We've been asked for a servo motor for the feed axes of machine tools. The customer builds lathes and milling machines, about 5,000 axes a year, some of them hanging. They need 14 Nm at 2,000 rpm (2.9 kW) continuously and 56 Nm in peaks. Their drive is fixed: 600 V link, 11 A continuous, 35 A peak, switching current in blocks for a six-pole motor. It wants three Hall signals and a tachogenerator giving 40 V at 2,000 rpm. With the power off, the motor must hold 10 Nm on its own; 24 V is there to release it.

It bolts to their standard face: 142 mm square flange, 130 j6 spigot, four 11 mm holes on a 165 mm circle, with screws put in and tightened from behind. The shaft end is 24 k6 x 50 with an 8 mm key and an M8 centre thread. A belt pulls it with 900 N at mid-length, and the bearings should last 10,000 hours like that at full speed. Keep it within 400 mm long with the shaft, 160 wide and 220 high, and 22 kg, since one fitter hangs it on the machine. It sits in coolant splash and dust, so IP64, in shops up to 40 °C with no cooling air, and it may be stored at -20 °C. Power, brake and 12-pin M23 signal cables usually arrive from the flange side, but some machines need them from another side.

We're a motor works: we wind, machine and assemble. The volume pays for dies, but our winders put coils in by hand, and we can't magnetise a finished rotor.

The designer's answer:

**What the drive allows**

14 Nm at 2,000 rpm is 14 x 209 = 2,930 W. The peak settles the winding: 56 Nm from 35 A needs at least 1.6 Nm/A. The same constant sets the voltage, and 1.63 x 209 = 341 V at rated speed leaves the 600 V link room to push current.

With 102 turns a phase and 0.7 T in the gap, 2 x 102 x 0.7 x 0.148 m x 0.077 m = 1.63 Nm/A. That is 8.6 A at 14 Nm and 34.4 A at 56 Nm.

**Magnets that fit the length**

Ferrite is the easy magnet, but it has about 0.4 T of remanence against 1.08 T for samarium cobalt. At the same current and bore, a 150 mm stack would grow to about 400 mm, which is the whole length allowed. So the rotor carries 24 samarium-cobalt tiles, 3.5 mm thick, on a 68 mm core. Across the 1 mm from tile to stator the ideal field is 1.08 x 3.5 / 4.5 = 0.84 T; I count on 0.7.

At 2,000 rpm a 38 g tile pulls outward with about 60 N. Glue holds it, under two layers of glass tape, and 0.6 mm of air is left over the tape.

**Few coils, and smooth torque**

Eighteen slots, one per pole and phase, need nine coils of 34 turns. Thirty-six slots would double the handwork and spread each phase over 30 electrical degrees, which narrows the flat top of its voltage. Eighteen slots do cog every 20 degrees, so the tiles stand in four rows stepped by 5. The 55.5 degree tiles still leave 121 electrical degrees of flat voltage for the drive's 120 degree blocks.

Teeth 5.8 mm wide take the flux of a 13.4 mm pitch at 13.4 x 0.7 / 5.8 = 1.6 T. The stator sheets are 0.5 mm M400-50A, because their flux alternates. The rotor's flux is steady, so 1.5 mm DC01 serves there. Liners and caps of PPSU insulate the slots.

**A round stack in a square skin**

Square stator sheets could reach the outside and need no housing. Even with the same corner channels, steel would replace aluminium over 5,100 mm² x 150 mm, which adds 3.8 kg and takes 20 kg to about 24. An extruded 6063-T6 housing, shrunk over a round stack, keeps under 22 kg and carries heat to the skin.

The interference is 0.25 mm. At 120 °C, 0.11 mm is left, and a nose on the sheets clocks the stack. Cold is the hard case: at -20 °C the fit tightens to about 0.305 mm, and 0.305 / 125 x 69,000 = 168 MPa on a rigid stack, against a yield of 170. Behind the two grooves the wall drops to about 6 mm. With the stack's own give counted, I estimate about the same stress there, without the notch at the grooves' corners or the fit's tolerance. Both must be worked out before release; above 170 MPa, that wall must grow.

Four M6 studs in the corner channels clamp the housing between the shields. At 3.5 kN each, friction of 0.15 at about 70 mm radius holds 4 x 3,500 x 0.15 x 0.07 = 147 Nm, well over the peak.

**The brake goes in the neck**

The mounting screws need a gap behind the flange. The front shield therefore has a narrow neck, with 30 mm clear between the flange and the studs' ends, enough for an M10 x 20 hexagon screw, 26.4 mm long with its head. The space inside that neck takes the bought 90 mm permanent-magnet brake. Behind the rear bearing it would add some 25 mm; that still fits, but leaves the neck empty.

The brake holds 12 Nm. Its hub is pressed on the shaft over a key, so it has no play. A shim sets the 0.3 mm gap.

**Belt pull, bearings and shaft**

The belt pulls 46.5 mm ahead of the front bearing's middle, with 224.5 mm between bearings, so that bearing takes 900 x 271 / 224.5 = 1,090 N, or about 1,115 N with its share of the rotor. A 6205, rated at 14 kN, lasts (14,000 / 1,115)³ = 1,980 million turns, or 16,500 hours. A 6206 would last longer, but its 62 mm outside runs into the brake's four screws on their 65 mm circle.

The front bearing locates the shaft, and the brake's pilot clamps its outer ring. The rear 6204 floats against a wave washer. A step from 24 to 25 mm is no shoulder for a pulley, so a separate 29 mm hub ring forms it, flush with the flange.

The C45 shaft is weakest at the end key. Counting only the 20 mm circle left beside the key seat, 56 Nm gives 36 MPa of shear and the belt 23 MPa of bending, 66 MPa together. Even tripled for the notch, 198 MPa stays under C45's fatigue limit of about 250.

**Signals for the drive**

A magnet ring on the shaft's tail turns in a small 18-slot stator: 2 x 510 turns x 0.46 T x 0.010 m x 0.041 m x 209 = 40 V. A second ring switches three Hall latches, which give 18 edges a turn. Pin, slot and flats line both rings up with the rotor, and the carrier turns in arc slots to trim the timing.

**Cables and splash**

Terminals and earth screw stand on the housing itself, inside an open-floored box. The box's screws lie on a 62 mm square, so it mounts four ways round. Its flange-side wall carries all three cable entries, since from the neighbouring wall the brake's cable would have to bend round. The power gland is an M20, screwed straight into the wall. On an M32 adapter, the three would need 38 + 18.5 + 30 = 86.5 mm of a wall with 86; without it they take 25.4 + 18.5 + 30 = 74. The brake's leads run forward in a groove of the housing to a plug. The sensor lead is a finished harness with a plug at each end.

O-rings seal both shields and the side plug; sponge gaskets seal cover, box and lid. At the shaft, a flinger on the hub ring runs 0.3 mm clear in a greased labyrinth, ahead of the bearing's own lip.

**Processes at 5,000 a year**

- Rear shield, cover, box, lid and tachogenerator carrier are A380 pressure die castings.
- The front shield's 10 mm flange and solid hub would be porous made that way, so it is poured in A356 into a die with four slides for the neck.
- All sheets are stamped in progressive dies.
- Shaft, hub ring and tachogenerator hub are turned.
- Brake, bearings, magnets, glands, connectors, keys, screws and nuts are bought.

**Assembly and service**

The stack is pressed, cleated, wound and impregnated, then the warm housing is shrunk over it. Shrinking opens the front register, so that is finished afterwards, true to the stator's bore.

The tiles arrive magnetised. The rotor, complete with front shield and brake, therefore stands in a nest, and guides hold the housing off the magnets as it comes down. Rear shield, feedback, terminal box and covers follow.

Feedback is reached under the rear cover. The brake is not: changing it means drawing the rotor, which is the price of the short layout.

**Check against the brief**

- 14 Nm at 2,000 rpm, 2.9 kW: met electrically, with 8.6 of 11 A and 341 of 600 V. Heat without cooling air is to be tested; I estimate a 76 K rise on a steel plate, of the 105 K that class F allows at 40 °C.
- 56 Nm peak: to be tested. 34.4 of 35 A leaves almost nothing for saturation or warm magnets. First the constant at 35 A must be calculated; under 1.6 Nm/A, the coils need more turns.
- Holding 10 Nm, released by 24 V: met cold, 12 Nm. Warm, it holds less, so its maker must confirm 10 Nm at running heat. Even 12 Nm is below the rated torque, so a hanging axis must be sized to the brake.
- 900 N for 10,000 hours: met on fatigue, 16,500 hours calculated. The life of the grease in a hot motor is to be tested.
- Flange and shaft end: met in size, 130 spigot, 165 circle and 24 x 50 end, with hexagon screws from behind. The model's tolerances still lack the spigot's j6 and the shaft end's k6; both must be added.
- Size: met, 360 of 400 mm long, 143.8 of 160 wide over the rating plate's rivets (156 with the cable entries turned sideways), 198.5 of 220 high.
- Mass: met, 20 of 22 kg.
- Hall signals and 40 V: met by calculation, with the timing trimmed on each motor. The voltage rests on an assumed 0.46 T and has no trim, so its spread must be measured and agreed with the customer.
- Cables from the flange side: met for power, brake and signal, which share one wall. Power cables too thick for an M20 gland don't fit, so we must still ask the customer for theirs; a thicker one needs a larger entry.
- Cables from another side: met, four positions.
- IP64: to be tested. There is no oil lip at the shaft, so it must not stand in oil.
- -20 °C storage: to be tested, once the stress at the grooves is known. The housing's stress is close to yield.
- 5,000 a year, coils by hand, no magnetising of rotors: met.

design.py (build123d, millimetres) builds the pieces and their assembly, and ends with product, the parts list, where each made piece names the folder of its shop programs. Its other words: bodies: what moves as one, the first standing still; joins: how the copies of a body hold; joints: a tree, each at 0 in the pose drawn; cables: drawn only; order: each copy with the way it comes from, and how far; show: about six seconds of the product at work; part_of: the larger machine; in_place: wound, tied or threaded where it sits; yearly: how many are made in a year; spec: the ratings, loads, sizes and flows of such a product; drives: what moves each axis; tolerances: datums, sizes and fits that matter, by piece. Part 1 of 3:

FILE: design.py
"""AC servo motor, 142 mm flange: six poles, 14 Nm at 2,000 rpm, with holding brake, tachogenerator and Hall sensors.

The motor's pieces have Z along the shaft, from the flange face rearward, and Y up; the rating plate is on -X.
The terminal box's pieces have Z up from the housing's top and Y rearward.
"""
from functools import cache
from math import cos, degrees, radians, sin, sqrt, tan

from build123d import *


# ---- Frame
FRAME = 142
HALF = FRAME / 2
BODY_R = 22
STOCK, FRONT_STOCK = 0.8, 1.2  # on cast faces that are machined; the front shield is cast by gravity
SLOPE = tan(radians(1.5))  # draft of cast walls
PITCH = {3: 0.5, 4: 0.7, 5: 0.8, 6: 1, 8: 1.25}
CLEAR = {3: 3.4, 4: 4.5, 5: 5.5, 6: 6.6}
FINE = 1.5  # pitch of glands, plug and lock nut
DRILL_POINT = 140
GASKET, GASKET_GAP, GASKET_INSET = 2, 1.3, 0.2  # sponge, squeezed 0.7 at 0.1 MPa until the cast stops meet
SPRING_T = 0.5  # a DIN 137 spring washer, pressed flat

# ---- Front shield: IEC 60072 flange FF165
BOLT_CIRCLE, BOLT_HOLE = 165, 11
CORNER = BOLT_CIRCLE / 2 / sqrt(2)
FLANGE_T, FLANGE_R, FLANGE_EDGE = 10, 12, 0.5
SPIGOT_D, SPIGOT_H = 130, 3.5
GROOVE_OUT, GROOVE_IN, GROOVE_FLOOR, BRIDGE_W = 122, 111, 9, 18
POCKET_D, POCKET_FLOOR = 103, 11.5
HUB_D, HUB_Z, HUB_BORE = 47, 2.5, 29.6
RIB_T, RIB_TOP, RIB_SWEEP, RIB_PITCH = 2.2, 3, 9, 21
RIB_ANGLES = [45 + 90 * fan + RIB_PITCH * (k - 1.5) for fan in range(4) for k in range(4)]
WEB_T, WEB_TOP = 2.1, 0.5  # thick enough to fill
NECK_AF, NECK_RIB, NECK_BLEND, PLATE_Z, NUT_SEAT = 138, 3, 1.5, 48, 48.6
BRAKE_CIRCLE, BRAKE_SEAT, SEAL_RING = 65, 11, (5.2, 9, 1)
FRONT_WALL, BRIDGE_CORE = 4, 59
FRONT_BEARING, FRONT_BEARING_Z = (25, 52, 15), 14  # 6205
RELIEF_D, RELIEF_Z = 38, 6  # chamber of the labyrinth
BRAKE_Z, BRAKE_CLAMP = 31, 0.2  # the brake stands so far off the shield, so that its screws clamp the bearing's outer ring
BRAKE_FACE = BRAKE_Z - BRAKE_CLAMP
BRAKE_DOWEL, BRAKE_DOWEL_Z = (0, 41), 29.5  # on a boss of the upper inner rib
DOWEL_SLOT_L, DOWEL_SLOT_W = 4.8, 4.05  # radial: the brake's pilot centres it, and its dowel only clocks it
ROD_POCKET, ROD_LEAD_IN = 6, 8.6

# ---- Housing
HOUSING_Z, HOUSING_END = 59, 256
RAW_BORE, OUTER_WALL, VOID_D, VOID_FROM = 123, 3, 141, 36.5  # extruded section
CHANNEL_ANGLE, CHANNEL_W, CHANNEL_TO = 97, 5, 65  # groove for the brake's leads
BORE_GROOVE_R = 1  # corners of the grooves in the stator's seat
REGISTER_D, REGISTER_DEPTH, REGISTER_PLAY = 137, 7.5, 0.07
REGISTER_STOCK = 0.3  # the front register opens as the stator is shrunk in; it is finished after that, true to the stator's bore
PILOT_H, PILOT_BORE = 7, 129  # the shields' spigots
SEAL_BORE, SEAL_CORD, SEAL_GROOVE, SEAL_AT = 134, 2, 3, 3.5  # the groove stretches a 131 ring by 2 %
SEAL_LEAD_IN = (1, 2)
DOWEL_D, DOWEL_L, DOWEL_AT = 4, 10, (31, -66)
# The tie rods are studs, seated on their thread's run-out in the rear shield and set in locker.
# Nuts at 4 Nm give 3.5 kN a rod, and 80 K of heat 4.5 more: 8 of 11.6 kN proof load, 130 MPa under the washer.
ROD_D, ROD_Z, ROD_L, ROD_NUT_END, ROD_STUD_END, ROD_CHAMFER = 6, 40, 238, 20, 12, 0.5
TIE_WASHER = (6.4, 11, 1.6)
WINDOW_W, WINDOW_L, WINDOW_R, WINDOW_Z = 45, 24, 5, 234  # for the leads
PLATE_L, PLATE_H, PLATE_T, PLATE_R, PLATE_HOLE, PLATE_AT = 74, 26, 0.5, 0.5, 2.3, (35, 99.5)
RIVET_D, RIVET_L, RIVET_SPAN = 2, 4, 66

# ---- Rear shield and cover
SHIELD_END, SHIELD_DRAFT = 300.5, 0.75
REAR_BEARING, REAR_BEARING_Z = (20, 47, 14), 239  # 6204
REAR_WALL_Z, REAR_FLOOR, REAR_BORE, REAR_RIM = 255, 260, 38, 3.5
CORNER_BOSS = 5
PLUG_Z, PLUG_HEAD, PLUG_THREAD, PLUG_SEAT, PLUG_PAD = 268.5, 18, 14, 67.3, 61.8
GROMMET_AT, GROMMET_SLOT = (0, 57), (24, 8)  # the sensor lead's plug passes through
DOWEL_PAD = (9.5, 265.5)  # keeps the dowel's hole blind
COVER_Z, COVER_END, COVER_WALL, COVER_STEP, COVER_SINK = SHIELD_END + GASKET_GAP, 310, 3, 46, 4
NOTCH_Y, NOTCH_W, NOTCH_DEPTH = -21.5, 7, 2  # a pry notch in each side
NOTCH_RIB = 12  # widens the gasket's land behind a notch
REAR_HALF = HALF - (SHIELD_END - HOUSING_END + STOCK) * tan(radians(SHIELD_DRAFT))
REAR_R = BODY_R - HALF + REAR_HALF

# ---- Stator
# The housing is shrunk on at 160 C. At 120 C it has grown 0.14 more than the stack, so 0.11 of grip is left.
STATOR_D, STATOR_BORE, SHRINK = 125, 77, 0.25
# A nose in the housing's groove clocks the stack; it is low, since the wall behind it carries the shrink fit.
NOSE_ANGLE, NOSE_W, NOSE_TIP, NOSE_PLAY = 330, 6, 64, 0.3
STACK_Z, STACK_L = 67, 150
STACK_END = STACK_Z + STACK_L
STATOR_SHEET, CORE_STEEL = 0.5, "electrical steel M400-50A"
SLOTS, TOOTH_W, SLOT_MOUTH, SLOT_FROM, SLOT_TO, SLOT_R = 18, 5.8, 2.5, 39.7, 54, 3
BACK_NOTCH_W, BACK_NOTCH_AT, CLEAT_ANGLES = 4, 60, (30, 150, 270)  # narrow and behind teeth, to spare the yoke
CLEAT_T, CLEAT_W, CLEAT_R, CLEAT_LEG = 0.8, 3.8, 0.4, 6
LINER_T, LINER_CUFF, WEDGE_T, WEDGE_LAP, WEDGE_R = 0.5, 3, 0.5, 4.5, 0.8  # the wedge is a cap whose legs lap inside the liner
LINER_L = STACK_L + 2 * LINER_CUFF
# A coil's 68 wires are 43 mm2 of copper and 63 mm2 as a bundle; every foot, leg and arch of its heads has BUNDLE mm2 or more.
BUNDLE, FOOT_W, FOOT_FROM, FOOT_TO = 70, 11, 3.5, 10
FRONT_TURNS, REAR_TURNS = 28, 24.5  # length of the end turns; the front ones are flared round the brake
FORMER_D, HEAD_ROOM = 95, 3  # the front end turns are pressed over a former, which leaves so much air behind the brake's armature
BANDS = {"U": ((56.8, 60.8), (52, 57.5)), "V": ((52.4, 56.4), (46.5, 51.5)), "W": ((48, 52), (41, 46))}
PHASE_ANGLE = {"U": 0, "V": 40, "W": 80}
TURNS_END = STACK_END + REAR_TURNS

# ---- Shaft: end 24 k6 x 50 to IEC 60072, DIN 332 DS M8 centre
END_D, END_L, END_THREAD, END_THREAD_L = 24, 50, 8, 19
KEY_ANGLE = -30
RING_D, RING_L, RING_EDGE = 29, FRONT_BEARING_Z, 0.5
FLINGER_D, FLINGER_Z, FLINGER_END, RING_HEEL = RELIEF_D - 0.6, RELIEF_Z + 0.5, 11.5, 32
K5 = 0.01  # the shaft end and the bearing seats are so much over size
BRAKE_BORE, COLLAR_D, COLLAR_Z, CORE_BORE = 28, 40, 59, 32
BRAKE_PRESS, CORE_PRESS = 0.03, 0.04  # these fits carry the reversing torque without play, and the keys clock them
NUT_THREAD, NUT_D, NUT_H, THREAD_END, SHOULDER_D = 30, 45, 9, 231, 26  # KMK 6 lock nut
TAPER_D, TAPER_Z, TAPER, SHAFT_END, TAIL_THREAD, TAIL_THREAD_L = 16.5, 255, 1 / 10, 278, 6, 15
INDEX_D, INDEX_L, INDEX_Z, INDEX_FLOOR = 3, 6, 262, 3.8  # pin in the taper, in line with the keys; the rear bearing passes over it
# DIN 6885 A keys: width, height, length, depth of the seat, diameter of the shaft, middle
KEYS = {"end": (8, 7, 40, 4, END_D, -25), "brake": (8, 7, 20, 4, BRAKE_BORE, 44), "core": (10, 8, 140, 5, CORE_BORE, STACK_Z + STACK_L / 2)}
KEY_ROOM, KEY_PLAY, KEY_GRIP = 3.3, 0.04, 0.03  # JS9 in the hubs, P9 in the shaft

# ---- Rotor
CORE_D, ROTOR_SHEET, LIGHTENING_D, LIGHTENING_CIRCLE = 68, 1.5, 11, 50
POLES, ROWS, MAGNET_T, MAGNET_ARC, MAGNET_L = 6, 4, 3.5, 55.5, 37
ROW_L = STACK_L / ROWS
ROW_SKEW = 360 / SLOTS / ROWS  # the four rows cancel the cogging of one slot pitch, and leave 121 electrical degrees of flat voltage
SPACER_W, SPACER_H = 2.4, 1.5  # noses on the sheets space the magnets
BANDAGE_T = 0.4
DISC_D, DISC_T, DISC_PLAY = 74, 3, 0.2

# ---- Brake
BRAKE_D, BRAKE_L, BRAKE_GAP, ARMATURE_T = 90, 20, 0.3, 4
SHIM_D, SHIM_T = 35, 0.5  # between bearing and hub; picked in steps of 0.1 to set the gap
BRAKE_SOCKET_ANGLE, BRAKE_SOCKET_R, BRAKE_SOCKET_Z, BRAKE_WAYS = 135, 45.5, 32, 2

# ---- Feedback
# Both rings have a change of pole on their flat, as the rotor has on its key; pin, slot and flats hold the three in line.
# The tachogenerator's slots lie in line with the stator's, and the Hall sensors with its teeth; the carrier's slots trim what is left.
CARRIER_Z, CARRIER_T, CARRIER_D, CARRIER_END, BARREL_D, CARRIER_HOLE, CARRIER_PILOT = 261, 3.5, 102, 291, 77, 30, 3
CLAMP_CIRCLE, CLAMP_SWING, CLAMP_ANGLES = 93, 12, (0, 120, 240)
BOARD_CIRCLE, BOARD_ANGLES, GATEWAY_W, GATEWAY_Z = 77, (30, 150, 270), 12, 283.5
TACHO_D, TACHO_BORE, TACHO_Z, TACHO_L, TACHO_SHEET, TACHO_TURNS = 70, 41, 270, 12, 0.5, 5
TACHO_SLOT_AT, TACHO_SLOT_L, TACHO_SLOT_W, TACHO_MOUTH = 25.7, 8.6, 4.6, 1.5
TACHO_KEY_W, TACHO_KEY_TIP, TACHO_KEYWAY = 7.9, 37.5, 8
RING_FLAT, INDEX_SLOT = 1.5, 3.1
TACHO_HUB_Z, TACHO_HUB_END, TACHO_NOSE, EXTRACTION = 260, 288.5, 24, 8
TACHO_RING, TACHO_RING_Z, HALL_RING = (32, 40, 10), 271, (28, 40, 3)
GLUE = 0.05
BOARD_D, BOARD_HOLE, BOARD_T, HALL_R = 85, 18, 1.6, 17
HEADER_AT, HEADER_PITCH, HEADER_L, HEADER_H, SENSOR_WAYS, TACHO_WAYS = 28, 2, 9.4, 6.4, 9, 4  # Molex DuraClik: latched, 125 C
PLUG_IN, PLUG_OUT = 6, 3

# ---- Terminal box
BOX_AT, BOX_W, BOX_L, BOX_R, BOX_TAPER, BOX_WALL = 212, 103, 105, 5, 6.5, 3.5
BOX_BOTTOM, BOX_TOP, BOX_FLOOR, FOOT, FOOT_R = 2.5, 44.2, 5.5, 86, 6
PAD_W, PAD_Y = 86, -53
GLAND_AT, GLAND_THREAD = (-29, 24), 20
SOCKET_AT, SOCKET_THREAD, SOCKET_BOSS, SOCKET_BOSS_H = (26, 23.5), 20, 30, 4
BRAKE_GLAND_AT, BRAKE_GLAND_THREAD = (-2.5, 33), 12  # higher than its neighbours, to leave room for a spanner from above
# The terminals stand on the housing, within the box's open floor; its screws lie on a square, so it mounts four ways round.
BOX_SQUARE, BOX_STOP, BOX_OPENING, BOX_LUG = 62, 8.5, 76, 6
TERMINALS_Y, STUD_PITCH, EAR_SPAN, TERMINALS_T, EAR_T = -8, 18, 64, 7, 5
EARTH_AT, BRAKE_TERMINAL_AT = (-31, 13), (31, 15)
LID_W, LID_L, LID_H, LID_WALL, LID_SINK = 104, 106, 11, 2.5, 3.4
LID_Z = BOX_TOP + GASKET_GAP
LID_SCREW = (45, 46)
GATE_SPAN, GATE_W, GATE_H, GATE_PROUD = 33, 25, 3.5, 0.5  # two lands on the front edge, where the gates are trimmed
PINS = [(4.2 * (k - (n - 1) / 2), 4.2 * (1.5 - row)) for row, n in enumerate((2, 4, 4, 2)) for k in range(n)]

SIGNS = [(1, 1), (-1, 1), (-1, -1), (1, -1)]
CORNERS = [(CORNER * i, CORNER * j) for i, j in SIGNS]
LID_SCREWS = [(LID_SCREW[0] * i, LID_SCREW[1] * j) for i, j in SIGNS]
BOX_SCREWS = [(BOX_SQUARE / 2 * i, BOX_SQUARE / 2 * j) for i, j in SIGNS]
EARS = [(k * EAR_SPAN / 2, TERMINALS_Y) for k in (-1, 1)]
ON_BASE = (Align.CENTER, Align.CENTER, Align.MIN)


# ---------------------------------------------------------------- sketches and cutters

def polar(radius, angle):
    return radius * cos(radians(angle)), radius * sin(radians(angle))


def level(z):
    return Plane.XY.offset(z)


def outline(points, plane=Plane.XY):
    """The face within corners (u, v) or (u, v, corner radius)."""
    with BuildSketch(plane) as face:
        Polygon(*[point[:2] for point in points], align=None)
        for u, v, radius in (point for point in points if len(point) == 3):
            fillet(face.vertices().sort_by_distance((u, v, 0))[0], radius)
    return face.sketch


def section(points):
    """A half section through (radius, z) corners, to revolve about Z."""
    return outline(points, Plane.XZ)


def ring(bore, outside, z0, z1, edge=0):
    """The half section of a ring, with its edges broken."""
    a, b = bore / 2, outside / 2
    if not edge:
        return section([(a, z0), (b, z0), (b, z1), (a, z1)])
    return section([(a + edge, z0), (b - edge, z0), (b, z0 + edge), (b, z1 - edge), (b - edge, z1), (a + edge, z1), (a, z1 - edge), (a, z0 + edge)])


def cone(d0, d1, z0, z1):
    """A cast boss or core pin."""
    with BuildPart() as pin:
        revolve(section([(0, z0), (d0 / 2, z0), (d1 / 2, z1), (0, z1)]), Axis.Z)
    return pin.part


def point_of(d):
    return d / 2 / tan(radians(DRILL_POINT / 2))


def tap_drill(d):
    return round(d - PITCH.get(d, FINE), 1)


def drilled_depth(d, depth):
    """A blind tapped hole is drilled three pitches deeper than its thread."""
    return depth + 3 * PITCH[d]


def blind_hole(d, depth, drill, drill_depth):
    """A tapped or reamed hole down from z = 0, and the drill's hole below it."""
    with BuildPart() as hole:
        revolve(section([(0, 1), (d / 2, 1), (d / 2, -depth), (drill / 2, -depth), (drill / 2, -drill_depth), (0, -drill_depth - point_of(drill))]), Axis.Z)
    return hole.part


def tapped(d, depth):
    return blind_hole(d, depth, tap_drill(d), drilled_depth(d, depth))


DOWEL_DRILL, DOWEL_DEPTH, DOWEL_DRILLED, DOWEL_PLAY = 3.8, 5.5, 6.5, 0.03


def dowel_hole():
    """In a shield, which slips onto the housing's dowel."""
    return blind_hole(DOWEL_D + DOWEL_PLAY, DOWEL_DEPTH, DOWEL_DRILL, DOWEL_DRILLED)


def notched(half_x, half_y, from_x, from_y, radius, inside=1.5):
    """Corners of a rectangle that gives way to a rounded boss in each corner."""
    corner = [(half_x, from_y, inside), (from_x, from_y, radius), (from_x, half_y, inside)]
    return [(x * i, y * j, r) for i, j in SIGNS for x, y, r in corner[:: i * j]]


def corner_strips(screws, width, start=0):
    """A strip along the diagonal outside each corner screw: a cover's stop, or its room in the gasket."""
    with BuildSketch() as strips:
        with Locations(*[Location((x, y, 0), (0, 0, angle)) for (x, y), angle in zip(screws, range(45, 360, 90))]):
            with Locations((start, 0)):
                Rectangle(12, width, align=(Align.MIN, Align.CENTER))
    return strips.sketch


def corner_voids(z):
    """The four channels of the housing's section, in which the tie rods run."""
    with BuildSketch(level(z)) as voids:
        RectangleRounded(FRAME - 2 * OUTER_WALL, FRAME - 2 * OUTER_WALL, BODY_R - OUTER_WALL)
        Circle(VOID_D / 2, mode=Mode.SUBTRACT)
        Rectangle(FRAME, 2 * VOID_FROM, mode=Mode.SUBTRACT)
        Rectangle(2 * VOID_FROM, FRAME, mode=Mode.SUBTRACT)
        fillet([v for v in voids.vertices() if min(abs(v.X), abs(v.Y)) < VOID_FROM + 0.1], 2)
    return voids.sketch


def pilot_profile(z, way):
    """A shield's spigot, from its end to the face that bears on the housing at z."""
    r = (REGISTER_D - REGISTER_PLAY) / 2
    return [(r - 0.5, z + way * PILOT_H), (r, z + way * (PILOT_H - 0.5)), (r, z)]


def pilot_cut(z, way):
    """What the lathe takes off round a shield's spigot."""
    end, out = z + way * PILOT_H, z + way * (PILOT_H + 2)
    return section([(PILOT_BORE / 2 - 1, end), *pilot_profile(z, way), (FRAME, z), (FRAME, out), (PILOT_BORE / 2 - 1, out)])


def seal_groove(z, way):
    return ring(SEAL_BORE, REGISTER_D + 1, z + way * SEAL_AT - SEAL_GROOVE / 2, z + way * SEAL_AT + SEAL_GROOVE / 2)


# ---------------------------------------------------------------- front shield

FRONT_SPIGOT = [(SPIGOT_D / 2 - 0.5, -SPIGOT_H), (SPIGOT_D / 2, 0.5 - SPIGOT_H), (SPIGOT_D / 2, 0)]
FRONT_BORE = [(FRONT_BEARING[1] / 2 + 0.5, BRAKE_FACE), (FRONT_BEARING[1] / 2, BRAKE_FACE - 0.5), (FRONT_BEARING[1] / 2, FRONT_BEARING_Z),
              (RELIEF_D / 2, FRONT_BEARING_Z), (RELIEF_D / 2, RELIEF_Z), (HUB_BORE / 2, RELIEF_Z), (HUB_BORE / 2, HUB_Z - 1.5)]
BRAKE_SCREWS = [polar(BRAKE_CIRCLE / 2, 90 * k) for k in range(4)]
BRAKE_FACE_D = BRAKE_CIRCLE + 13
ROD_MOUTH_Z = HOUSING_Z + FRONT_STOCK - ROD_POCKET


def face_rib():
    """One rib of the flange's face: level from the hub outward, then sweeping up to the ring."""
    inner, outer, top, foot = HUB_D / 2 - 0.5, POCKET_D / 2 + 0.5, 1 - SPIGOT_H, POCKET_FLOOR + 1
    with BuildPart() as rib:
        with BuildSketch(Plane.XZ):
            with BuildLine():
                Polyline((outer - RIB_SWEEP, RIB_TOP), (inner, RIB_TOP), (inner, foot), (outer, foot), (outer, top))
                TangentArc((outer - RIB_SWEEP, RIB_TOP), (outer, top), tangent=(1, 0))
            make_face()
        extrude(amount=RIB_T, both=True)
        thin, thick = RIB_T / 2 - (RIB_TOP - top + 1) * SLOPE, RIB_T / 2 + (foot - RIB_TOP) * SLOPE
        extrude(outline([(-thin, top - 1), (thin, top - 1), (thick, foot), (-thick, foot)], Plane.YZ), amount=HALF, dir=(1, 0, 0), mode=Mode.INTERSECT)
    return rib.part


def blade(r0, r1, thickness, tip, foot):
    """A drafted radial web from z = tip to z = foot."""
    thin, thick = thickness / 2, thickness / 2 + abs(foot - tip) * SLOPE
    with BuildPart() as web:
        extrude(outline([(-thin, tip), (thin, tip), (thick, foot), (-thick, foot)], Plane.YZ.offset(r0)), amount=r1 - r0, dir=(1, 0, 0))
    return web.part


@cache
def cast_front_shield():
    """The gravity die casting: four slides form the neck, and the hub is cast solid, under a riser."""
    front, back, boss = -SPIGOT_H - FRONT_STOCK, HOUSING_Z + PILOT_H + FRONT_STOCK, BRAKE_FACE + FRONT_STOCK
    floor, seat = POCKET_FLOOR + FRONT_WALL, FRONT_BEARING[1] / 2 - FRONT_STOCK
    with BuildPart() as shield:
        # flange and rear plate, with the waist between them
        with BuildSketch(level(-FRONT_STOCK)):
            RectangleRounded(FRAME, FRAME, FLANGE_R)
        extrude(amount=FLANGE_T + 3)
        with BuildSketch(level(HOUSING_Z + FRONT_STOCK)):
            RectangleRounded(FRAME, FRAME, BODY_R)
        extrude(amount=PLATE_Z - HOUSING_Z - 3)
        near, far = 10 * SLOPE, 30 * SLOPE
        revolve(section([(0, FLANGE_T + near), (HALF - 10, FLANGE_T + near), (HALF + 30, FLANGE_T - far),
                         (HALF + 30, PLATE_Z + far), (HALF - 10, PLATE_Z - near), (0, PLATE_Z - near)]), Axis.Z, mode=Mode.SUBTRACT)
        # neck and its four ribs
        with BuildSketch(level(FLANGE_T - 1)):
            RegularPolygon(NECK_AF / 2, 8, major_radius=False, rotation=22.5)
        extrude(amount=PLATE_Z - FLANGE_T + 2)
        fillet([e for e in shield.edges(Select.NEW) if e.bounding_box().size.Z < 1], NECK_BLEND)
        with BuildSketch(level(FLANGE_T - 1)):
            with PolarLocations((NECK_AF / 2 + HALF - 1) / 2, 4):
                Trapezoid(NECK_RIB + 0.6, HALF - NECK_AF / 2 + 1, 84, rotation=-90)
        extrude(amount=PLATE_Z - FLANGE_T + 2)
        # both spigots
        add(cone(SPIGOT_D + 2 * FRONT_STOCK - 0.2, SPIGOT_D + 2 * FRONT_STOCK + 0.2, front, 1))
        add(cone(REGISTER_D + 2 * FRONT_STOCK + 0.2, REGISTER_D + 2 * FRONT_STOCK - 0.2, HOUSING_Z, back))
        # pocket round the hub, and the groove with its bridges
        lean = (POCKET_FLOOR - front) * SLOPE
        revolve(section([(0, front), (POCKET_D / 2, front), (POCKET_D / 2 - lean, POCKET_FLOOR, 1.5), (HUB_D / 2 + lean, POCKET_FLOOR, 1),
                         (HUB_D / 2, HUB_Z - FRONT_STOCK), (0, HUB_Z - FRONT_STOCK)]), Axis.Z, mode=Mode.SUBTRACT)
        with BuildPart(mode=Mode.SUBTRACT):
            revolve(section([(GROOVE_IN / 2, front), (GROOVE_OUT / 2, front), (GROOVE_OUT / 2 - lean, GROOVE_FLOOR, 1), (GROOVE_IN / 2 + lean, GROOVE_FLOOR, 1)]), Axis.Z)
            with PolarLocations(0, 4, 45):
                add(blade(POCKET_D / 2, HALF, BRIDGE_W, front - 1, GROOVE_FLOOR + 1), mode=Mode.SUBTRACT)
            with Locations(*[Rot(0, 0, a) for a in RIB_ANGLES[::4] + RIB_ANGLES[3::4]]):
                add(blade(POCKET_D / 2, HALF, WEB_T, WEB_TOP, GROOVE_FLOOR + 1), mode=Mode.SUBTRACT)
        with Locations(*[Rot(0, 0, a) for a in RIB_ANGLES]):
            add(face_rib())
        with Locations(*BRAKE_SCREWS):
            add(cone(10, 10.8, BRAKE_SEAT - FRONT_STOCK, POCKET_FLOOR + 1))
        # room for bearing, brake and end turns
        revolve(section([(0, FRONT_BEARING_Z + FRONT_STOCK), (seat - 0.3, FRONT_BEARING_Z + FRONT_STOCK), (seat + 0.3, boss), (seat + 5.6, boss), (seat + 6.2, floor, 1.5),
                         (PILOT_BORE / 2 - (back - floor) * SLOPE, floor, 2), (PILOT_BORE / 2, back), (0, back)]), Axis.Z, mode=Mode.SUBTRACT)
        with Locations(*BRAKE_SCREWS):
            add(cone(10.4, 9.4, floor - 1, boss))
        with Locations(BRAKE_DOWEL):
            add(cone(8.4, 7.6, floor - 1, BRAKE_DOWEL_Z))
        with PolarLocations(0, 4):
            add(blade(BRAKE_CIRCLE / 2 + 4, PILOT_BORE / 2 + 1, 3, BRAKE_Z - 4, floor - 1))
        with BuildSketch(level(floor + 2.5)):  # the bridges are cored from behind
            with PolarLocations(BRIDGE_CORE, 4, 45):
                RectangleRounded(7, BRIDGE_W - 5, 2.5)
        extrude(amount=RIB_TOP - floor - 2.5, taper=3, mode=Mode.SUBTRACT)
        extrude(corner_voids(HOUSING_Z + FRONT_STOCK), amount=-ROD_POCKET, taper=4, mode=Mode.SUBTRACT)
        with Locations(*CORNERS):
            add(cone(BOLT_HOLE - 2.2, BOLT_HOLE - 3.2, -FRONT_STOCK, FLANGE_T - 3.2), mode=Mode.SUBTRACT)
    return shield.part


def make_front_shield():
    with BuildPart() as shield:
        add(cast_front_shield())
        revolve(section([(POCKET_D / 2 - 2, -SPIGOT_H), *FRONT_SPIGOT, (FRAME, 0), (FRAME, -9), (POCKET_D / 2 - 2, -9)]), Axis.Z, mode=Mode.SUBTRACT)
        chamfer(shield.faces().filter_by(Plane.XY).filter_by_position(Axis.Z, 0, 0)[0].outer_wire().edges(), FLANGE_EDGE)
        revolve(ring(0, HUB_D + 2, 0, HUB_Z), Axis.Z, mode=Mode.SUBTRACT)
        revolve(section([(0, BRAKE_Z + 2), (BRAKE_FACE_D / 2, BRAKE_Z + 2), (BRAKE_FACE_D / 2, BRAKE_FACE), *FRONT_BORE, (0, FRONT_BORE[-1][1])]), Axis.Z, mode=Mode.SUBTRACT)
        revolve(pilot_cut(HOUSING_Z, 1), Axis.Z, mode=Mode.SUBTRACT)
        revolve(seal_groove(HOUSING_Z, 1), Axis.Z, mode=Mode.SUBTRACT)
        with Locations(*CORNERS):
            add(cone(BOLT_HOLE, BOLT_HOLE, 0, NUT_SEAT), mode=Mode.SUBTRACT)  # the same drill spot-faces the washer's seat
            add(cone(CLEAR[6], CLEAR[6], NUT_SEAT, HOUSING_Z), mode=Mode.SUBTRACT)
            add(cone(CLEAR[6] - 1, ROD_LEAD_IN, ROD_MOUTH_Z - (ROD_LEAD_IN - CLEAR[6] + 1) / 2, ROD_MOUTH_Z), mode=Mode.SUBTRACT)
        with Locations(*BRAKE_SCREWS):
            Cylinder(CLEAR[5] / 2, BRAKE_Z + 1, align=ON_BASE, mode=Mode.SUBTRACT)
            Cylinder(BOLT_HOLE / 2, BRAKE_SEAT, align=ON_BASE, mode=Mode.SUBTRACT)  # seat of the sealing ring
        with Locations((*DOWEL_AT, HOUSING_Z), (*BRAKE_DOWEL, BRAKE_DOWEL_Z)):
            add(dowel_hole(), mode=Mode.SUBTRACT)
        with BuildSketch(level(BRAKE_DOWEL_Z)):  # the brake's hole is opened to a slot
            with Locations(BRAKE_DOWEL):
                SlotOverall(DOWEL_SLOT_L, DOWEL_SLOT_W, rotation=90)
        extrude(amount=-DOWEL_DEPTH, mode=Mode.SUBTRACT)
    return shield.part


# ---------------------------------------------------------------- housing

def register_profile(z, way, bore):
    """A register, from the housing's end at z inward to the bore behind it; its lead-in spares the O-ring."""
    r, floor = REGISTER_D / 2, z + way * REGISTER_DEPTH
    return [(r + SEAL_LEAD_IN[0], z), (r, z + way * SEAL_LEAD_IN[1]), (r, floor), (bore / 2 + 0.4, floor), (bore / 2, floor + way * 0.4)]


HOUSING_FRONT_BORE = [*register_profile(HOUSING_Z, 1, STATOR_D), (STATOR_D / 2, STACK_END), (RAW_BORE / 2 - 0.5, STACK_END)]
HOUSING_REAR_BORE = register_profile(HOUSING_END, -1, RAW_BORE - 0.4)
RIVETS = [(PLATE_AT[0], PLATE_AT[1] + k * RIVET_SPAN / 2) for k in (-1, 1)]
RIVET_DRILL = 1.95
# tapped in the top face: thread, depth, and places as the terminal box sees them
TOP_TAPS = [(5, 10, [*BOX_SCREWS, EARTH_AT]), (4, 8.5, EARS), (3, 7, [BRAKE_TERMINAL_AT])]


def on_top(x, y):
    return -x, HALF, BOX_AT + y


def housing_section():
    with BuildSketch(level(HOUSING_Z)) as profile:
        RectangleRounded(FRAME, FRAME, BODY_R)
        Circle(RAW_BORE / 2, mode=Mode.SUBTRACT)
        add(corner_voids(0), mode=Mode.SUBTRACT)
        for angle, width, floor in ((NOSE_ANGLE, NOSE_W + NOSE_PLAY, NOSE_TIP + NOSE_PLAY), (CHANNEL_ANGLE, CHANNEL_W, CHANNEL_TO)):
            with PolarLocations(floor / 2, 1, angle):
                RectangleRounded(floor, width, BORE_GROOVE_R, mode=Mode.SUBTRACT)
    return profile.sketch


def make_housing():
    with BuildPart() as housing:
        extrude(housing_section(), amount=HOUSING_END - HOUSING_Z)
        for bore in (HOUSING_FRONT_BORE, HOUSING_REAR_BORE):
            revolve(section([(0, bore[0][1]), *bore, (0, bore[-1][1])]), Axis.Z, mode=Mode.SUBTRACT)
        with BuildSketch(Plane.XZ.offset(-HALF)):
            with Locations((0, WINDOW_Z)):
                RectangleRounded(WINDOW_W, WINDOW_L, WINDOW_R)
        extrude(amount=20, mode=Mode.SUBTRACT)
        for d, depth, places in TOP_TAPS:
            with Locations(*[Location(on_top(*place), (-90, 0, 0)) for place in places]):
                add(tapped(d, depth), mode=Mode.SUBTRACT)
        with Locations(Location((*DOWEL_AT, HOUSING_Z), (180, 0, 0)), Location((*DOWEL_AT, HOUSING_END))):
            add(cone(DOWEL_D, DOWEL_D, -DOWEL_DEPTH, 1), mode=Mode.SUBTRACT)
        with Locations(*[Location((-HALF, y, z), (0, -90, 0)) for y, z in RIVETS]):
            add(cone(RIVET_DRILL, RIVET_DRILL, -RIVET_L, 1), mode=Mode.SUBTRACT)
    return housing.part


def make_tie_rod():
    with BuildPart() as rod:
        Cylinder(ROD_D / 2, ROD_L, align=ON_BASE)
        chamfer(rod.edges().filter_by(GeomType.CIRCLE), ROD_CHAMFER)
    return rod.part


def make_rating_plate():
    with BuildPart() as plate:
        with BuildSketch():
            RectangleRounded(PLATE_L, PLATE_H, PLATE_R)
            with GridLocations(RIVET_SPAN, 0, 2, 1):
                Circle(PLATE_HOLE / 2, mode=Mode.SUBTRACT)
        extrude(amount=PLATE_T)
    return plate.part


# ---------------------------------------------------------------- rear shield and cover

REAR_BOSS_Z = REAR_BEARING_Z - 1
REAR_SEAT = REAR_BEARING[1] + 0.02  # the outer ring floats
REAR_BORE_PROFILE = [(REAR_SEAT / 2 + 0.7, REAR_BOSS_Z), (REAR_SEAT / 2, REAR_BOSS_Z + 0.7), (REAR_SEAT / 2, REAR_WALL_Z), (REAR_BORE / 2, REAR_WALL_Z), (REAR_BORE / 2, CARRIER_Z + 1.5)]
CREEP_CORD, CREEP_Z, CREEP_GROOVE, CREEP_W = 1.5, REAR_BEARING_Z + REAR_BEARING[2] / 2, 49.7, 2  # a lightly squeezed O-ring keeps it from creeping round
CLAMP_SCREWS = [polar(CLAMP_CIRCLE / 2, a) for a in CLAMP_ANGLES]
CLAMP_BOSS_Z, ROD_SEAT, ROD_THREAD_L, COVER_THREAD_L = 251, ROD_Z + ROD_L - ROD_STUD_END, 14, 11


def compartment(z):
    """The opening of the rear shield, with a screw boss in each corner."""
    with BuildSketch(level(z)) as opening:
        RectangleRounded(2 * (REAR_HALF - REAR_RIM), 2 * (REAR_HALF - REAR_RIM), REAR_R - REAR_RIM)
        with PolarLocations(BOLT_CIRCLE / 2 + CORNER_BOSS, 4, 45):
            SlotCenterToCenter(2 * CORNER_BOSS, 2 * CORNER_BOSS, mode=Mode.SUBTRACT)
        fillet(opening.vertices().sort_by_distance((0, 0, 0))[-8:], 2.1)
    return opening.sketch


def notch_ribs(z):
    """A rib inside the rim behind each of the cover's pry notches."""
    with BuildSketch(level(z)) as ribs:
        with PolarLocations(0, 4):
            with Locations((REAR_RIM - REAR_HALF, NOTCH_Y)):
                RectangleRounded(2 * NOTCH_DEPTH, NOTCH_RIB, 1.5)
    return ribs.sketch


@cache
def cast_rear_shield():
    """The die casting: it parts at the face toward the housing, and a web behind the bearing takes the sprue."""
    face, end, pilot = HOUSING_END - STOCK, SHIELD_END + STOCK, HOUSING_END - PILOT_H - STOCK
    seat, boss, deck = REAR_SEAT / 2 - STOCK, REAR_BOSS_Z - STOCK, CARRIER_Z + STOCK
    with BuildPart() as shield:
        with BuildSketch(level(face)):
            RectangleRounded(FRAME, FRAME, BODY_R)
        extrude(amount=end - face, taper=SHIELD_DRAFT)
        # compartment of the feedback unit, with the pad for the side plug and the carrier's deck
        with BuildPart(mode=Mode.SUBTRACT) as room:
            extrude(compartment(end), amount=end - REAR_FLOOR, dir=(0, 0, -1), taper=1)
            fillet(room.edges().group_by(Axis.Z)[0], 1.2)
            with BuildSketch(level(REAR_FLOOR)):
                with Locations((-HALF, 0)):
                    RectangleRounded(2 * (HALF - PLUG_PAD) + 0.5, PLUG_HEAD + 4, 3)
            extrude(amount=PLUG_Z + PLUG_HEAD / 2 + 2 - REAR_FLOOR, taper=1.5, mode=Mode.SUBTRACT)
            extrude(notch_ribs(end), amount=end - REAR_FLOOR, dir=(0, 0, -1), taper=-1.5, mode=Mode.SUBTRACT)
            with Locations(DOWEL_AT):
                add(cone(DOWEL_PAD[0], DOWEL_PAD[0] - 1, REAR_FLOOR - 1, DOWEL_PAD[1]), mode=Mode.SUBTRACT)
        revolve(section([(REAR_BORE / 2 - STOCK, REAR_FLOOR - 1), (CARRIER_D / 2, REAR_FLOOR - 1), (CARRIER_D / 2 - 0.5, deck), (REAR_BORE / 2 - STOCK + 0.4, deck)]), Axis.Z)
        # spigot, bearing boss and screw bosses
        r = REGISTER_D / 2 + STOCK
        revolve(section([(0, face + 1), (r + 0.1, face + 1), (r - 0.1, pilot), (PILOT_BORE / 2, pilot), (PILOT_BORE / 2 - 0.3, REAR_WALL_Z + 0.1, 1),
                         (seat + 5.6, REAR_WALL_Z + 0.1, 1.5), (seat + 5, boss), (seat + 0.3, boss), (seat - 0.3, REAR_WALL_Z - STOCK),
                         (REAR_BORE / 2 - STOCK, REAR_WALL_Z - STOCK), (REAR_BORE / 2 - STOCK - 0.2, face + 0.5), (0, face + 0.5)]), Axis.Z)
        with Locations(*CLAMP_SCREWS):
            add(cone(9, 9.6, CLAMP_BOSS_Z, face + 1))
            add(cone(2.5, 3, REAR_WALL_Z + 1, deck), mode=Mode.SUBTRACT)
        with Locations(DOWEL_AT):
            add(cone(3.2, 2.7, face, HOUSING_END + DOWEL_DRILLED), mode=Mode.SUBTRACT)
        with Locations(*CORNERS):
            add(cone(7.4, CLEAR[6], face, ROD_SEAT), mode=Mode.SUBTRACT)
            add(cone(4.6, 3.8, ROD_SEAT, ROD_SEAT + ROD_THREAD_L + 2), mode=Mode.SUBTRACT)
            add(cone(3.2, 3.9, SHIELD_END - COVER_THREAD_L - 2, end), mode=Mode.SUBTRACT)
    return shield.part


def make_rear_shield():
    with BuildPart() as shield:
        add(cast_rear_shield())
        revolve(pilot_cut(HOUSING_END, -1), Axis.Z, mode=Mode.SUBTRACT)
        revolve(seal_groove(HOUSING_END, -1), Axis.Z, mode=Mode.SUBTRACT)
        revolve(section([(0, REAR_BOSS_Z - 2), (REAR_SEAT / 2 + 6, REAR_BOSS_Z - 2), (REAR_SEAT / 2 + 6, REAR_BOSS_Z), *REAR_BORE_PROFILE, (0, REAR_BORE_PROFILE[-1][1])]), Axis.Z, mode=Mode.SUBTRACT)
        revolve(ring(0, CREEP_GROOVE, CREEP_Z - CREEP_W / 2, CREEP_Z + CREEP_W / 2), Axis.Z, mode=Mode.SUBTRACT)
        revolve(ring(0, CARRIER_D + 1, CARRIER_Z, CARRIER_Z + 2), Axis.Z, mode=Mode.SUBTRACT)
        revolve(ring(0, 2 * FRAME, SHIELD_END, SHIELD_END + 2), Axis.Z, mode=Mode.SUBTRACT)
        with Locations(*[Location((x, y, ROD_SEAT), (180, 0, 0)) for x, y in CORNERS]):
            add(tapped(6, ROD_THREAD_L), mode=Mode.SUBTRACT)
        with Locations(*[(x, y, SHIELD_END) for x, y in CORNERS]):
            add(tapped(5, COVER_THREAD_L), mode=Mode.SUBTRACT)
        with Locations(Location((*DOWEL_AT, HOUSING_END), (180, 0, 0))):
            add(dowel_hole(), mode=Mode.SUBTRACT)
        with Locations(*CLAMP_SCREWS):
            add(cone(4, 4, CLAMP_BOSS_Z - 1, CARRIER_Z + 1), mode=Mode.SUBTRACT)
        with BuildSketch(level(REAR_WALL_Z - 1)):
            with Locations(GROMMET_AT):
                SlotOverall(*GROMMET_SLOT)
        extrude(amount=REAR_FLOOR - REAR_WALL_Z + 2, mode=Mode.SUBTRACT)
        with Locations(Location((0, 0, PLUG_Z), (0, -90, 0))):
            add(cone(PLUG_THREAD, PLUG_THREAD, PLUG_PAD - 2, HALF), mode=Mode.SUBTRACT)
            add(cone(PLUG_HEAD + 1, PLUG_HEAD + 1, PLUG_SEAT, HALF + 1), mode=Mode.SUBTRACT)
    return shield.part


def lips(half_x, half_y, length, z):
    """Four bars inside a cover's rim; they locate it in the opening below."""
    with BuildSketch(level(z)) as bars:
        with GridLocations(2 * half_x - 2, 0, 2, 1):
            RectangleRounded(2, length, 0.8)
        with GridLocations(0, 2 * half_y - 2, 1, 2):
            RectangleRounded(length, 2, 0.8)
    return bars.sketch


def pry_notches():
    with BuildPart() as notches:
        with BuildSketch(level(COVER_END - 1.5)):
            with PolarLocations(0, 4):
                with Locations((-REAR_HALF, NOTCH_Y)):
                    Rectangle(2 * NOTCH_DEPTH, NOTCH_W)
        extrude(amount=COVER_Z - COVER_END, taper=-2)
    return notches.part


def make_rear_cover():
    step, inside = COVER_END - COVER_SINK, REAR_HALF - REAR_RIM - 0.4
    with BuildPart() as cover:
        with BuildSketch(level(COVER_Z)):
            RectangleRounded(2 * REAR_HALF, 2 * REAR_HALF, REAR_R)
        extrude(amount=COVER_END - COVER_Z, taper=2)
        fillet(cover.edges().group_by(Axis.Z)[-1], 0.8)
        with BuildSketch(level(step)):
            with GridLocations(2 * COVER_STEP + 40, 2 * COVER_STEP + 40, 2, 2):
                RectangleRounded(40, 40, CORNER - COVER_STEP)
        extrude(amount=COVER_SINK + 1, taper=-5, mode=Mode.SUBTRACT)
        # hollow, lips and stops
        edge = COVER_STEP - COVER_WALL
        with BuildPart(mode=Mode.SUBTRACT) as hollow:
            extrude(outline(notched(inside - 2.4, inside - 2.4, edge, edge, CORNER - edge, 2), level(COVER_Z)), amount=COVER_END - COVER_WALL - COVER_Z, dir=(0, 0, 1), taper=4)
            fillet(hollow.edges().group_by(Axis.Z)[-1], 1)
        extrude(lips(inside, inside, 26, COVER_Z), amount=-3.5, taper=5)
        with BuildSketch(level(COVER_Z)):
            RectangleRounded(2 * (REAR_HALF - GASKET_INSET), 2 * (REAR_HALF - GASKET_INSET), REAR_R - GASKET_INSET)
            add(corner_strips(CORNERS, CLEAR[5] - 0.5, 3.2), mode=Mode.INTERSECT)
        extrude(amount=-GASKET_GAP)
        add(pry_notches(), mode=Mode.SUBTRACT)
        with Locations(*CORNERS):
            add(cone(CLEAR[5] + 0.5, CLEAR[5], COVER_Z, step), mode=Mode.SUBTRACT)
    return cover.part


def make_cover_gasket():
    with BuildPart() as gasket:
        with BuildSketch():
            RectangleRounded(2 * (REAR_HALF - GASKET_INSET), 2 * (REAR_HALF - GASKET_INSET), REAR_R - GASKET_INSET)
            add(compartment(0), mode=Mode.SUBTRACT)
            add(notch_ribs(0))
            add(corner_strips(CORNERS, CLEAR[5]), mode=Mode.SUBTRACT)
            with Locations(*CORNERS):
                Circle(CLEAR[5] / 2, mode=Mode.SUBTRACT)
        extrude(amount=GASKET)
    return gasket.part


# ---------------------------------------------------------------- stator

def slot_half(x, inset=0):
    """Half the width of a slot between parallel-sided teeth."""
    a = radians(180 / SLOTS)
    return x * tan(a) - (TOOTH_W / 2 + inset) / cos(a)


def slot_outline(start, inset=0):
    end, r = SLOT_TO - inset, SLOT_R - inset
    return [(start, -slot_half(start, inset)), (end, -slot_half(end, inset), r), (end, slot_half(end, inset), r), (start, slot_half(start, inset))]


def stator_blank():
    with BuildSketch() as blank:
        Circle((STATOR_D + SHRINK) / 2)
        with PolarLocations(NOSE_TIP / 2, 1, NOSE_ANGLE):
            RectangleRounded(NOSE_TIP, NOSE_W, 1)
    return blank.sketch


def make_stator_sheet():
    with BuildPart() as sheet:
        with BuildSketch():
            add(stator_blank())
            Circle(STATOR_BORE / 2, mode=Mode.SUBTRACT)
            with PolarLocations(0, SLOTS):
                add(outline(slot_outline(SLOT_FROM)), mode=Mode.SUBTRACT)
            with PolarLocations(STATOR_BORE / 2, SLOTS):
                Rectangle(4, SLOT_MOUTH, mode=Mode.SUBTRACT)
            with PolarLocations(BACK_NOTCH_AT + 3, len(CLEAT_ANGLES), CLEAT_ANGLES[0]):
                Rectangle(6, BACK_NOTCH_W, mode=Mode.SUBTRACT)
        extrude(amount=STATOR_SHEET)
    return sheet.part


def make_cleat():
    """Laid in straight; its ends are folded over while the stack is pressed to length."""
    back, tip, r = BACK_NOTCH_AT + CLEAT_R, BACK_NOTCH_AT + CLEAT_R + CLEAT_T - CLEAT_LEG, CLEAT_R + CLEAT_T
    with BuildPart() as cleat:
        extrude(outline([(tip, -CLEAT_T), (back + CLEAT_T, -CLEAT_T, r), (back + CLEAT_T, STACK_L + CLEAT_T, r), (tip, STACK_L + CLEAT_T),
                         (tip, STACK_L), (back, STACK_L, CLEAT_R), (back, 0, CLEAT_R), (tip, 0)], Plane.XZ), amount=CLEAT_W / 2, both=True)
    return cleat.part


def liner_section():
    return outline(slot_outline(SLOT_FROM) + slot_outline(SLOT_FROM, LINER_T)[::-1], level(-LINER_CUFF))


def make_slot_liner():
    with BuildPart() as liner:
        extrude(liner_section(), amount=LINER_L, dir=(0, 0, 1))
    return liner.part


def cap_outline(inset):
    """The wedge's outside, or its inside, from the tip of one leg to the other's."""
    back, tip, side = SLOT_FROM + inset, SLOT_FROM + WEDGE_LAP, LINER_T + inset
    return [(tip, slot_half(tip, side)), (back, slot_half(back, side), WEDGE_R - inset), (back, -slot_half(back, side), WEDGE_R - inset), (tip, -slot_half(tip, side))]


def wedge_section():
    return outline(cap_outline(0) + cap_outline(WEDGE_T)[::-1], level(-LINER_CUFF))


def make_slot_wedge():
    with BuildPart() as wedge:
        extrude(wedge_section(), amount=LINER_L, dir=(0, 0, 1))
    return wedge.part


def end_turn(band, face, way, length):
    """A coil's head beyond the stack's face: two feet lead out to the phase's own band, where it spreads flat and arches over two other slots."""
    span, (r0, r1) = 3 * 360 / SLOTS, band
    leg, z = degrees(BUNDLE / (r1 - r0) / (r0 + r1)), lambda out: face + way * out
    with BuildPart() as head:
        bundle = section([(r0, z(FOOT_FROM)), (r1, z(FOOT_FROM)), (r1, z(length)), (r0, z(length))])
        revolve(bundle.rotate(Axis.Z, -leg), Axis.Z, span + 2 * leg)
        crown = head.edges().group_by(Axis.Z)[-1 if way > 0 else 0]
        fillet(crown.filter_by(GeomType.LINE), 11)
        revolve(ring(2 * r0 - 1, 2 * r1 + 1, z(0), z(FOOT_TO + 0.5)).rotate(Axis.Z, leg), Axis.Z, span - 2 * leg, mode=Mode.SUBTRACT)
        inner, outer = SLOT_FROM + WEDGE_LAP + 0.3, r1 - 1
        with Locations(Rot(0, 0, 0), Rot(0, 0, span)):
            with Locations(((inner + outer) / 2, 0, z((FOOT_FROM + FOOT_TO) / 2))):
                Box(outer - inner, FOOT_W, FOOT_TO - FOOT_FROM)
    return head.part

def winding(phase):
    """Three coils of 34 turns in series, each spanning one pole."""
    # wires, tape and resin are one solid
    front, rear = BANDS[phase]
    span = 3 * 360 / SLOTS
    with BuildPart() as side:
        extrude(outline(slot_outline(SLOT_FROM + WEDGE_LAP, LINER_T) + cap_outline(WEDGE_T), level(STACK_Z - FOOT_TO)), amount=STACK_L + 2 * FOOT_TO, dir=(0, 0, 1))
    with BuildPart() as coils:
        with PolarLocations(0, POLES, PHASE_ANGLE[phase]):
            add(side.part)
        with PolarLocations(0, POLES // 2, PHASE_ANGLE[phase]):
            add(end_turn(front, STACK_Z, -1, FRONT_TURNS))
            add(end_turn(rear, STACK_END, 1, REAR_TURNS))
        middle = sum(rear)
        for gap in (3, 5):  # links from coil to coil
            link = ring(middle - 2, middle + 2, STACK_END + FOOT_TO + 1, STACK_END + FOOT_TO + 3)
            revolve(link.rotate(Axis.Z, PHASE_ANGLE[phase] + gap * span), Axis.Z, span)
        # room for the brake's armature
        revolve(ring(0, FORMER_D, BRAKE_Z, BRAKE_Z + BRAKE_L + BRAKE_GAP + ARMATURE_T + HEAD_ROOM), Axis.Z, mode=Mode.SUBTRACT)
    return coils.part


def make_winding_u():
    return winding("U")


def make_winding_v():
    return winding("V")


def make_winding_w():
    return winding("W")


BEAD_L, BEAD_H = 8, 2.5


def make_thermistor():
    """One of three in series, each taped onto the crown of its own phase."""
    with BuildPart() as bead:
        Box(4, BEAD_L, BEAD_H, align=ON_BASE)
        fillet(bead.edges().filter_by(Axis.Y), 0.6)
    return bead.part


def make_star_splice():
    with BuildPart() as splice:
        Box(4.5, 10, 4, align=ON_BASE)
        fillet(splice.edges().filter_by(Axis.Y), 1)
    return splice.part


# ---------------------------------------------------------------- rotor

def taper_r(z):
    return (TAPER_D - (z - TAPER_Z) * TAPER) / 2


BRAKE_HUB_Z, CORE_SEAT_END = FRONT_BEARING_Z + FRONT_BEARING[2], STACK_END + DISC_T - 1
STEP_Z = BRAKE_HUB_Z + SHIM_T + 0.5  # stands back, so that hub ring, bearing, shim and brake hub bear on one another up to the collar
END_SEAT, FRONT_SEAT, BRAKE_SEAT_R, CORE_SEAT, TAIL_SEAT = (END_D + K5) / 2, (FRONT_BEARING[0] + K5) / 2, (BRAKE_BORE + BRAKE_PRESS) / 2, (CORE_BORE + CORE_PRESS) / 2, (REAR_BEARING[0] + K5) / 2
SHAFT_FRONT = [(END_SEAT - 1, -END_L), (END_SEAT, 1 - END_L), (END_SEAT, 0), (FRONT_SEAT - 0.3, 0), (FRONT_SEAT, 0.6), (FRONT_SEAT, STEP_Z),
               (BRAKE_SEAT_R - 0.4, STEP_Z), (BRAKE_SEAT_R, STEP_Z + 0.4), (BRAKE_SEAT_R, COLLAR_Z), (COLLAR_D / 2 - 0.5, COLLAR_Z), (COLLAR_D / 2, COLLAR_Z + 0.5)]
SHAFT_REAR = [(taper_r(SHAFT_END) - 0.5, SHAFT_END), (taper_r(SHAFT_END - 0.5), SHAFT_END - 0.5), (taper_r(TAPER_Z), TAPER_Z), (TAIL_SEAT - 0.6, TAPER_Z), (TAIL_SEAT, TAPER_Z - 1),
              (TAIL_SEAT, REAR_BEARING_Z), (SHOULDER_D / 2 - 0.4, REAR_BEARING_Z), (SHOULDER_D / 2, REAR_BEARING_Z - 0.4), (SHOULDER_D / 2, THREAD_END),
              (NUT_THREAD / 2 - 1.2, THREAD_END), (NUT_THREAD / 2, THREAD_END - 1.2), (NUT_THREAD / 2, CORE_SEAT_END), (CORE_SEAT - 0.5, CORE_SEAT_END), (CORE_SEAT, CORE_SEAT_END - 1),
              (CORE_SEAT, STACK_Z - DISC_T), (COLLAR_D / 2 - 0.5, STACK_Z - DISC_T), (COLLAR_D / 2, STACK_Z - DISC_T - 0.5)]
# grooves: root diameter, from, width
FRONT_GROOVES = [(END_D - 0.6, -2, 2), (FRONT_BEARING[0] - 0.6, STEP_Z - 2, 2), (BRAKE_BORE - 0.6, COLLAR_Z - 2, 2)]
REAR_GROOVES = [(REAR_BEARING[0] - 0.6, REAR_BEARING_Z, 2), (NUT_THREAD - 2.3, CORE_SEAT_END, 3), (CORE_BORE - 0.6, STACK_Z - DISC_T, 2)]
END_CENTRE, TAIL_CENTRE = 12.2, 9.6  # mouths of the 60 degree centres


def centre_hole(thread, depth, mouth):
    with BuildPart() as hole:
        add(tapped(thread, depth))
        revolve(section([(0, 0), (mouth / 2, 0), (0, -mouth / 2 / tan(radians(30)))]), Axis.Z)
    return hole.part


def key_plane(name):
    """The floor of a key's seat; the seats lie on +X."""
    width, height, length, depth, shaft, middle = KEYS[name]
    return Plane((shaft / 2 - depth, 0, middle), x_dir=(0, 0, 1), z_dir=(1, 0, 0))


INDEX_PLANE = Plane((INDEX_FLOOR, 0, INDEX_Z), x_dir=(0, 0, 1), z_dir=(1, 0, 0))


def make_shaft():
    with BuildPart() as shaft:
        revolve(section([(0, -END_L), *SHAFT_FRONT, *SHAFT_REAR[::-1], (0, SHAFT_END)]), Axis.Z)
        for root, z, width in FRONT_GROOVES + REAR_GROOVES:
            revolve(ring(root, COLLAR_D, z, z + width), Axis.Z, mode=Mode.SUBTRACT)
        with Locations(Location((0, 0, -END_L), (180, 0, 0))):
            add(centre_hole(END_THREAD, END_THREAD_L, END_CENTRE), mode=Mode.SUBTRACT)
        with Locations((0, 0, SHAFT_END)):
            add(centre_hole(TAIL_THREAD, TAIL_THREAD_L, TAIL_CENTRE), mode=Mode.SUBTRACT)
        for name, (width, height, length, *_) in KEYS.items():
            with BuildSketch(key_plane(name)):
                SlotOverall(length, width - KEY_GRIP)
            extrude(amount=height, mode=Mode.SUBTRACT)
        with Locations(INDEX_PLANE):
            Cylinder(INDEX_D / 2, INDEX_L, align=ON_BASE, mode=Mode.SUBTRACT)
    return shaft.part


def make_index_pin():
    with BuildPart() as pin:
        revolve(ring(INDEX_D - 1.2, INDEX_D, 0, INDEX_L, 0.2), Axis.Z)
    return pin.part


def key(name):
    width, height, length, *_ = KEYS[name]
    with BuildPart() as bar:
        with BuildSketch():
            SlotOverall(length, width)
        extrude(amount=height)
        chamfer(bar.edges().group_by(Axis.Z)[0] + bar.edges().group_by(Axis.Z)[-1], 0.3)
    return bar.part


def make_end_key():
    return key("end")


def make_brake_key():
    return key("brake")


def make_core_key():
    return key("core")


RING_BORE = FRONT_BEARING[0] - 0.04
RING_FRONT = [(RING_D / 2 - RING_EDGE, 0), (RING_D / 2, RING_EDGE), (RING_D / 2, FLINGER_Z), (FLINGER_D / 2 - 0.3, FLINGER_Z), (FLINGER_D / 2, FLINGER_Z + 0.3)]
RING_REAR = [(RING_HEEL / 2 - 0.3, RING_L), (RING_HEEL / 2, RING_L - 0.3), (RING_HEEL / 2, FLINGER_END), (FLINGER_D / 2 - 0.3, FLINGER_END), (FLINGER_D / 2, FLINGER_END - 0.3)]


def make_hub_ring():
    """The pulley's shoulder, pressed home against the bearing's inner ring.

    Its flinger makes a grease-packed labyrinth of three gaps before the bearing's own lip seal, and takes a puller.
    """
    bore = RING_BORE / 2
    with BuildPart() as sleeve:
        revolve(section([*RING_FRONT, *RING_REAR[::-1], (bore + RING_EDGE, RING_L), (bore, RING_L - RING_EDGE), (bore, RING_EDGE), (bore + RING_EDGE, 0)]), Axis.Z)
    return sleeve.part


def keyed_bore(name, play=0):
    width, shaft = KEYS[name][0], KEYS[name][4]
    with BuildSketch() as bore:
        Circle((shaft + play) / 2)
        Rectangle(shaft / 2 + KEY_ROOM, width + KEY_PLAY, align=(Align.MIN, Align.CENTER))
    return bore.sketch


ROW_ANGLES = [ROW_SKEW * (row - (ROWS - 1) / 2) for row in range(ROWS)]


def rotor_blank(row):
    with BuildSketch() as blank:
        Circle(CORE_D / 2)
        with PolarLocations(CORE_D / 2, POLES, ROW_ANGLES[row]):
            RectangleRounded(2 * SPACER_H, SPACER_W, ROTOR_SHEET / 2)
    return blank.sketch


def rotor_sheet(row):
    """Its noses stand off the keyway by the row's skew; the two rear packs are the front ones turned over."""
    # thicker than the stator's, since its flux is steady
    with BuildPart() as sheet:
        with BuildSketch():
            add(rotor_blank(row))
            add(keyed_bore("core"), mode=Mode.SUBTRACT)
            with PolarLocations(LIGHTENING_CIRCLE / 2, POLES, 180 / POLES):
                Circle(LIGHTENING_D / 2, mode=Mode.SUBTRACT)
        extrude(amount=ROTOR_SHEET)
    return sheet.part


def make_end_rotor_sheet():
    return rotor_sheet(0)


def make_rotor_sheet():
    return rotor_sheet(1)


def make_balancing_disc():
    with BuildPart() as disc:
        with BuildSketch():
            Circle(DISC_D / 2)
            add(keyed_bore("core", DISC_PLAY), mode=Mode.SUBTRACT)
        extrude(amount=DISC_T)
    return disc.part


def make_magnet():
    with BuildPart() as tile:
        revolve(ring(CORE_D + GLUE, CORE_D + 2 * MAGNET_T, 0, MAGNET_L).rotate(Axis.Z, -MAGNET_ARC / 2), Axis.Z, MAGNET_ARC)
    return tile.part


def make_bandage():
    with BuildPart() as tape:
        revolve(ring(CORE_D + 2 * MAGNET_T, CORE_D + 2 * MAGNET_T + 2 * BANDAGE_T, 0, STACK_L), Axis.Z)
    return tape.part


def make_lock_nut():
    with BuildPart() as nut:
        revolve(section([(NUT_THREAD / 2, 0), (19, 0), (NUT_D / 2, 2), (NUT_D / 2, NUT_H), (NUT_THREAD / 2, NUT_H)]), Axis.Z)
        with PolarLocations(NUT_D / 2, 4):
            Box(4, 5, 2 * NUT_H, mode=Mode.SUBTRACT)
    return nut.part


# ---------------------------------------------------------------- bearings and brake

def bearing_ring(size, outer):
    # balls, cage and both lip seals go with the outer ring
    bore, outside, width = size
    split = bore + 0.35 * (outside - bore)
    with BuildPart() as race:
        revolve(ring(split + 0.5, outside, 0, width, 0.3) if outer else ring(bore, split, 0, width), Axis.Z)
    return race.part


def make_front_bearing_inner():
    return bearing_ring(FRONT_BEARING, False)


def make_front_bearing_outer():
    return bearing_ring(FRONT_BEARING, True)


def make_rear_bearing_inner():
    return bearing_ring(REAR_BEARING, False)


def make_rear_bearing_outer():
    return bearing_ring(REAR_BEARING, True)


WAVE_Z, WAVE_T, WAVE_PRESS = REAR_BEARING_Z + REAR_BEARING[2], 0.7, 0.2


def make_wave_washer():
    """Three waves, which press the rear bearing's outer ring forward with 200 N, three times the creep ring's drag."""
    rise = (REAR_WALL_Z - WAVE_Z - WAVE_T) / 2 + WAVE_PRESS
    wave = lambda r: Edge.make_spline([(*polar(r, a), rise * (1 + cos(radians(3 * a))) - WAVE_PRESS) for a in range(0, 360, 10)], periodic=True)
    with BuildPart() as washer:
        add(Solid.extrude(Face.make_surface_from_curves(wave(REAR_BORE / 2 + 0.5), wave(REAR_SEAT / 2 - 0.3)), (0, 0, WAVE_T)))
    return washer.part


BRAKE_THREAD_L, BRAKE_DOWEL_L = 12, 4.5
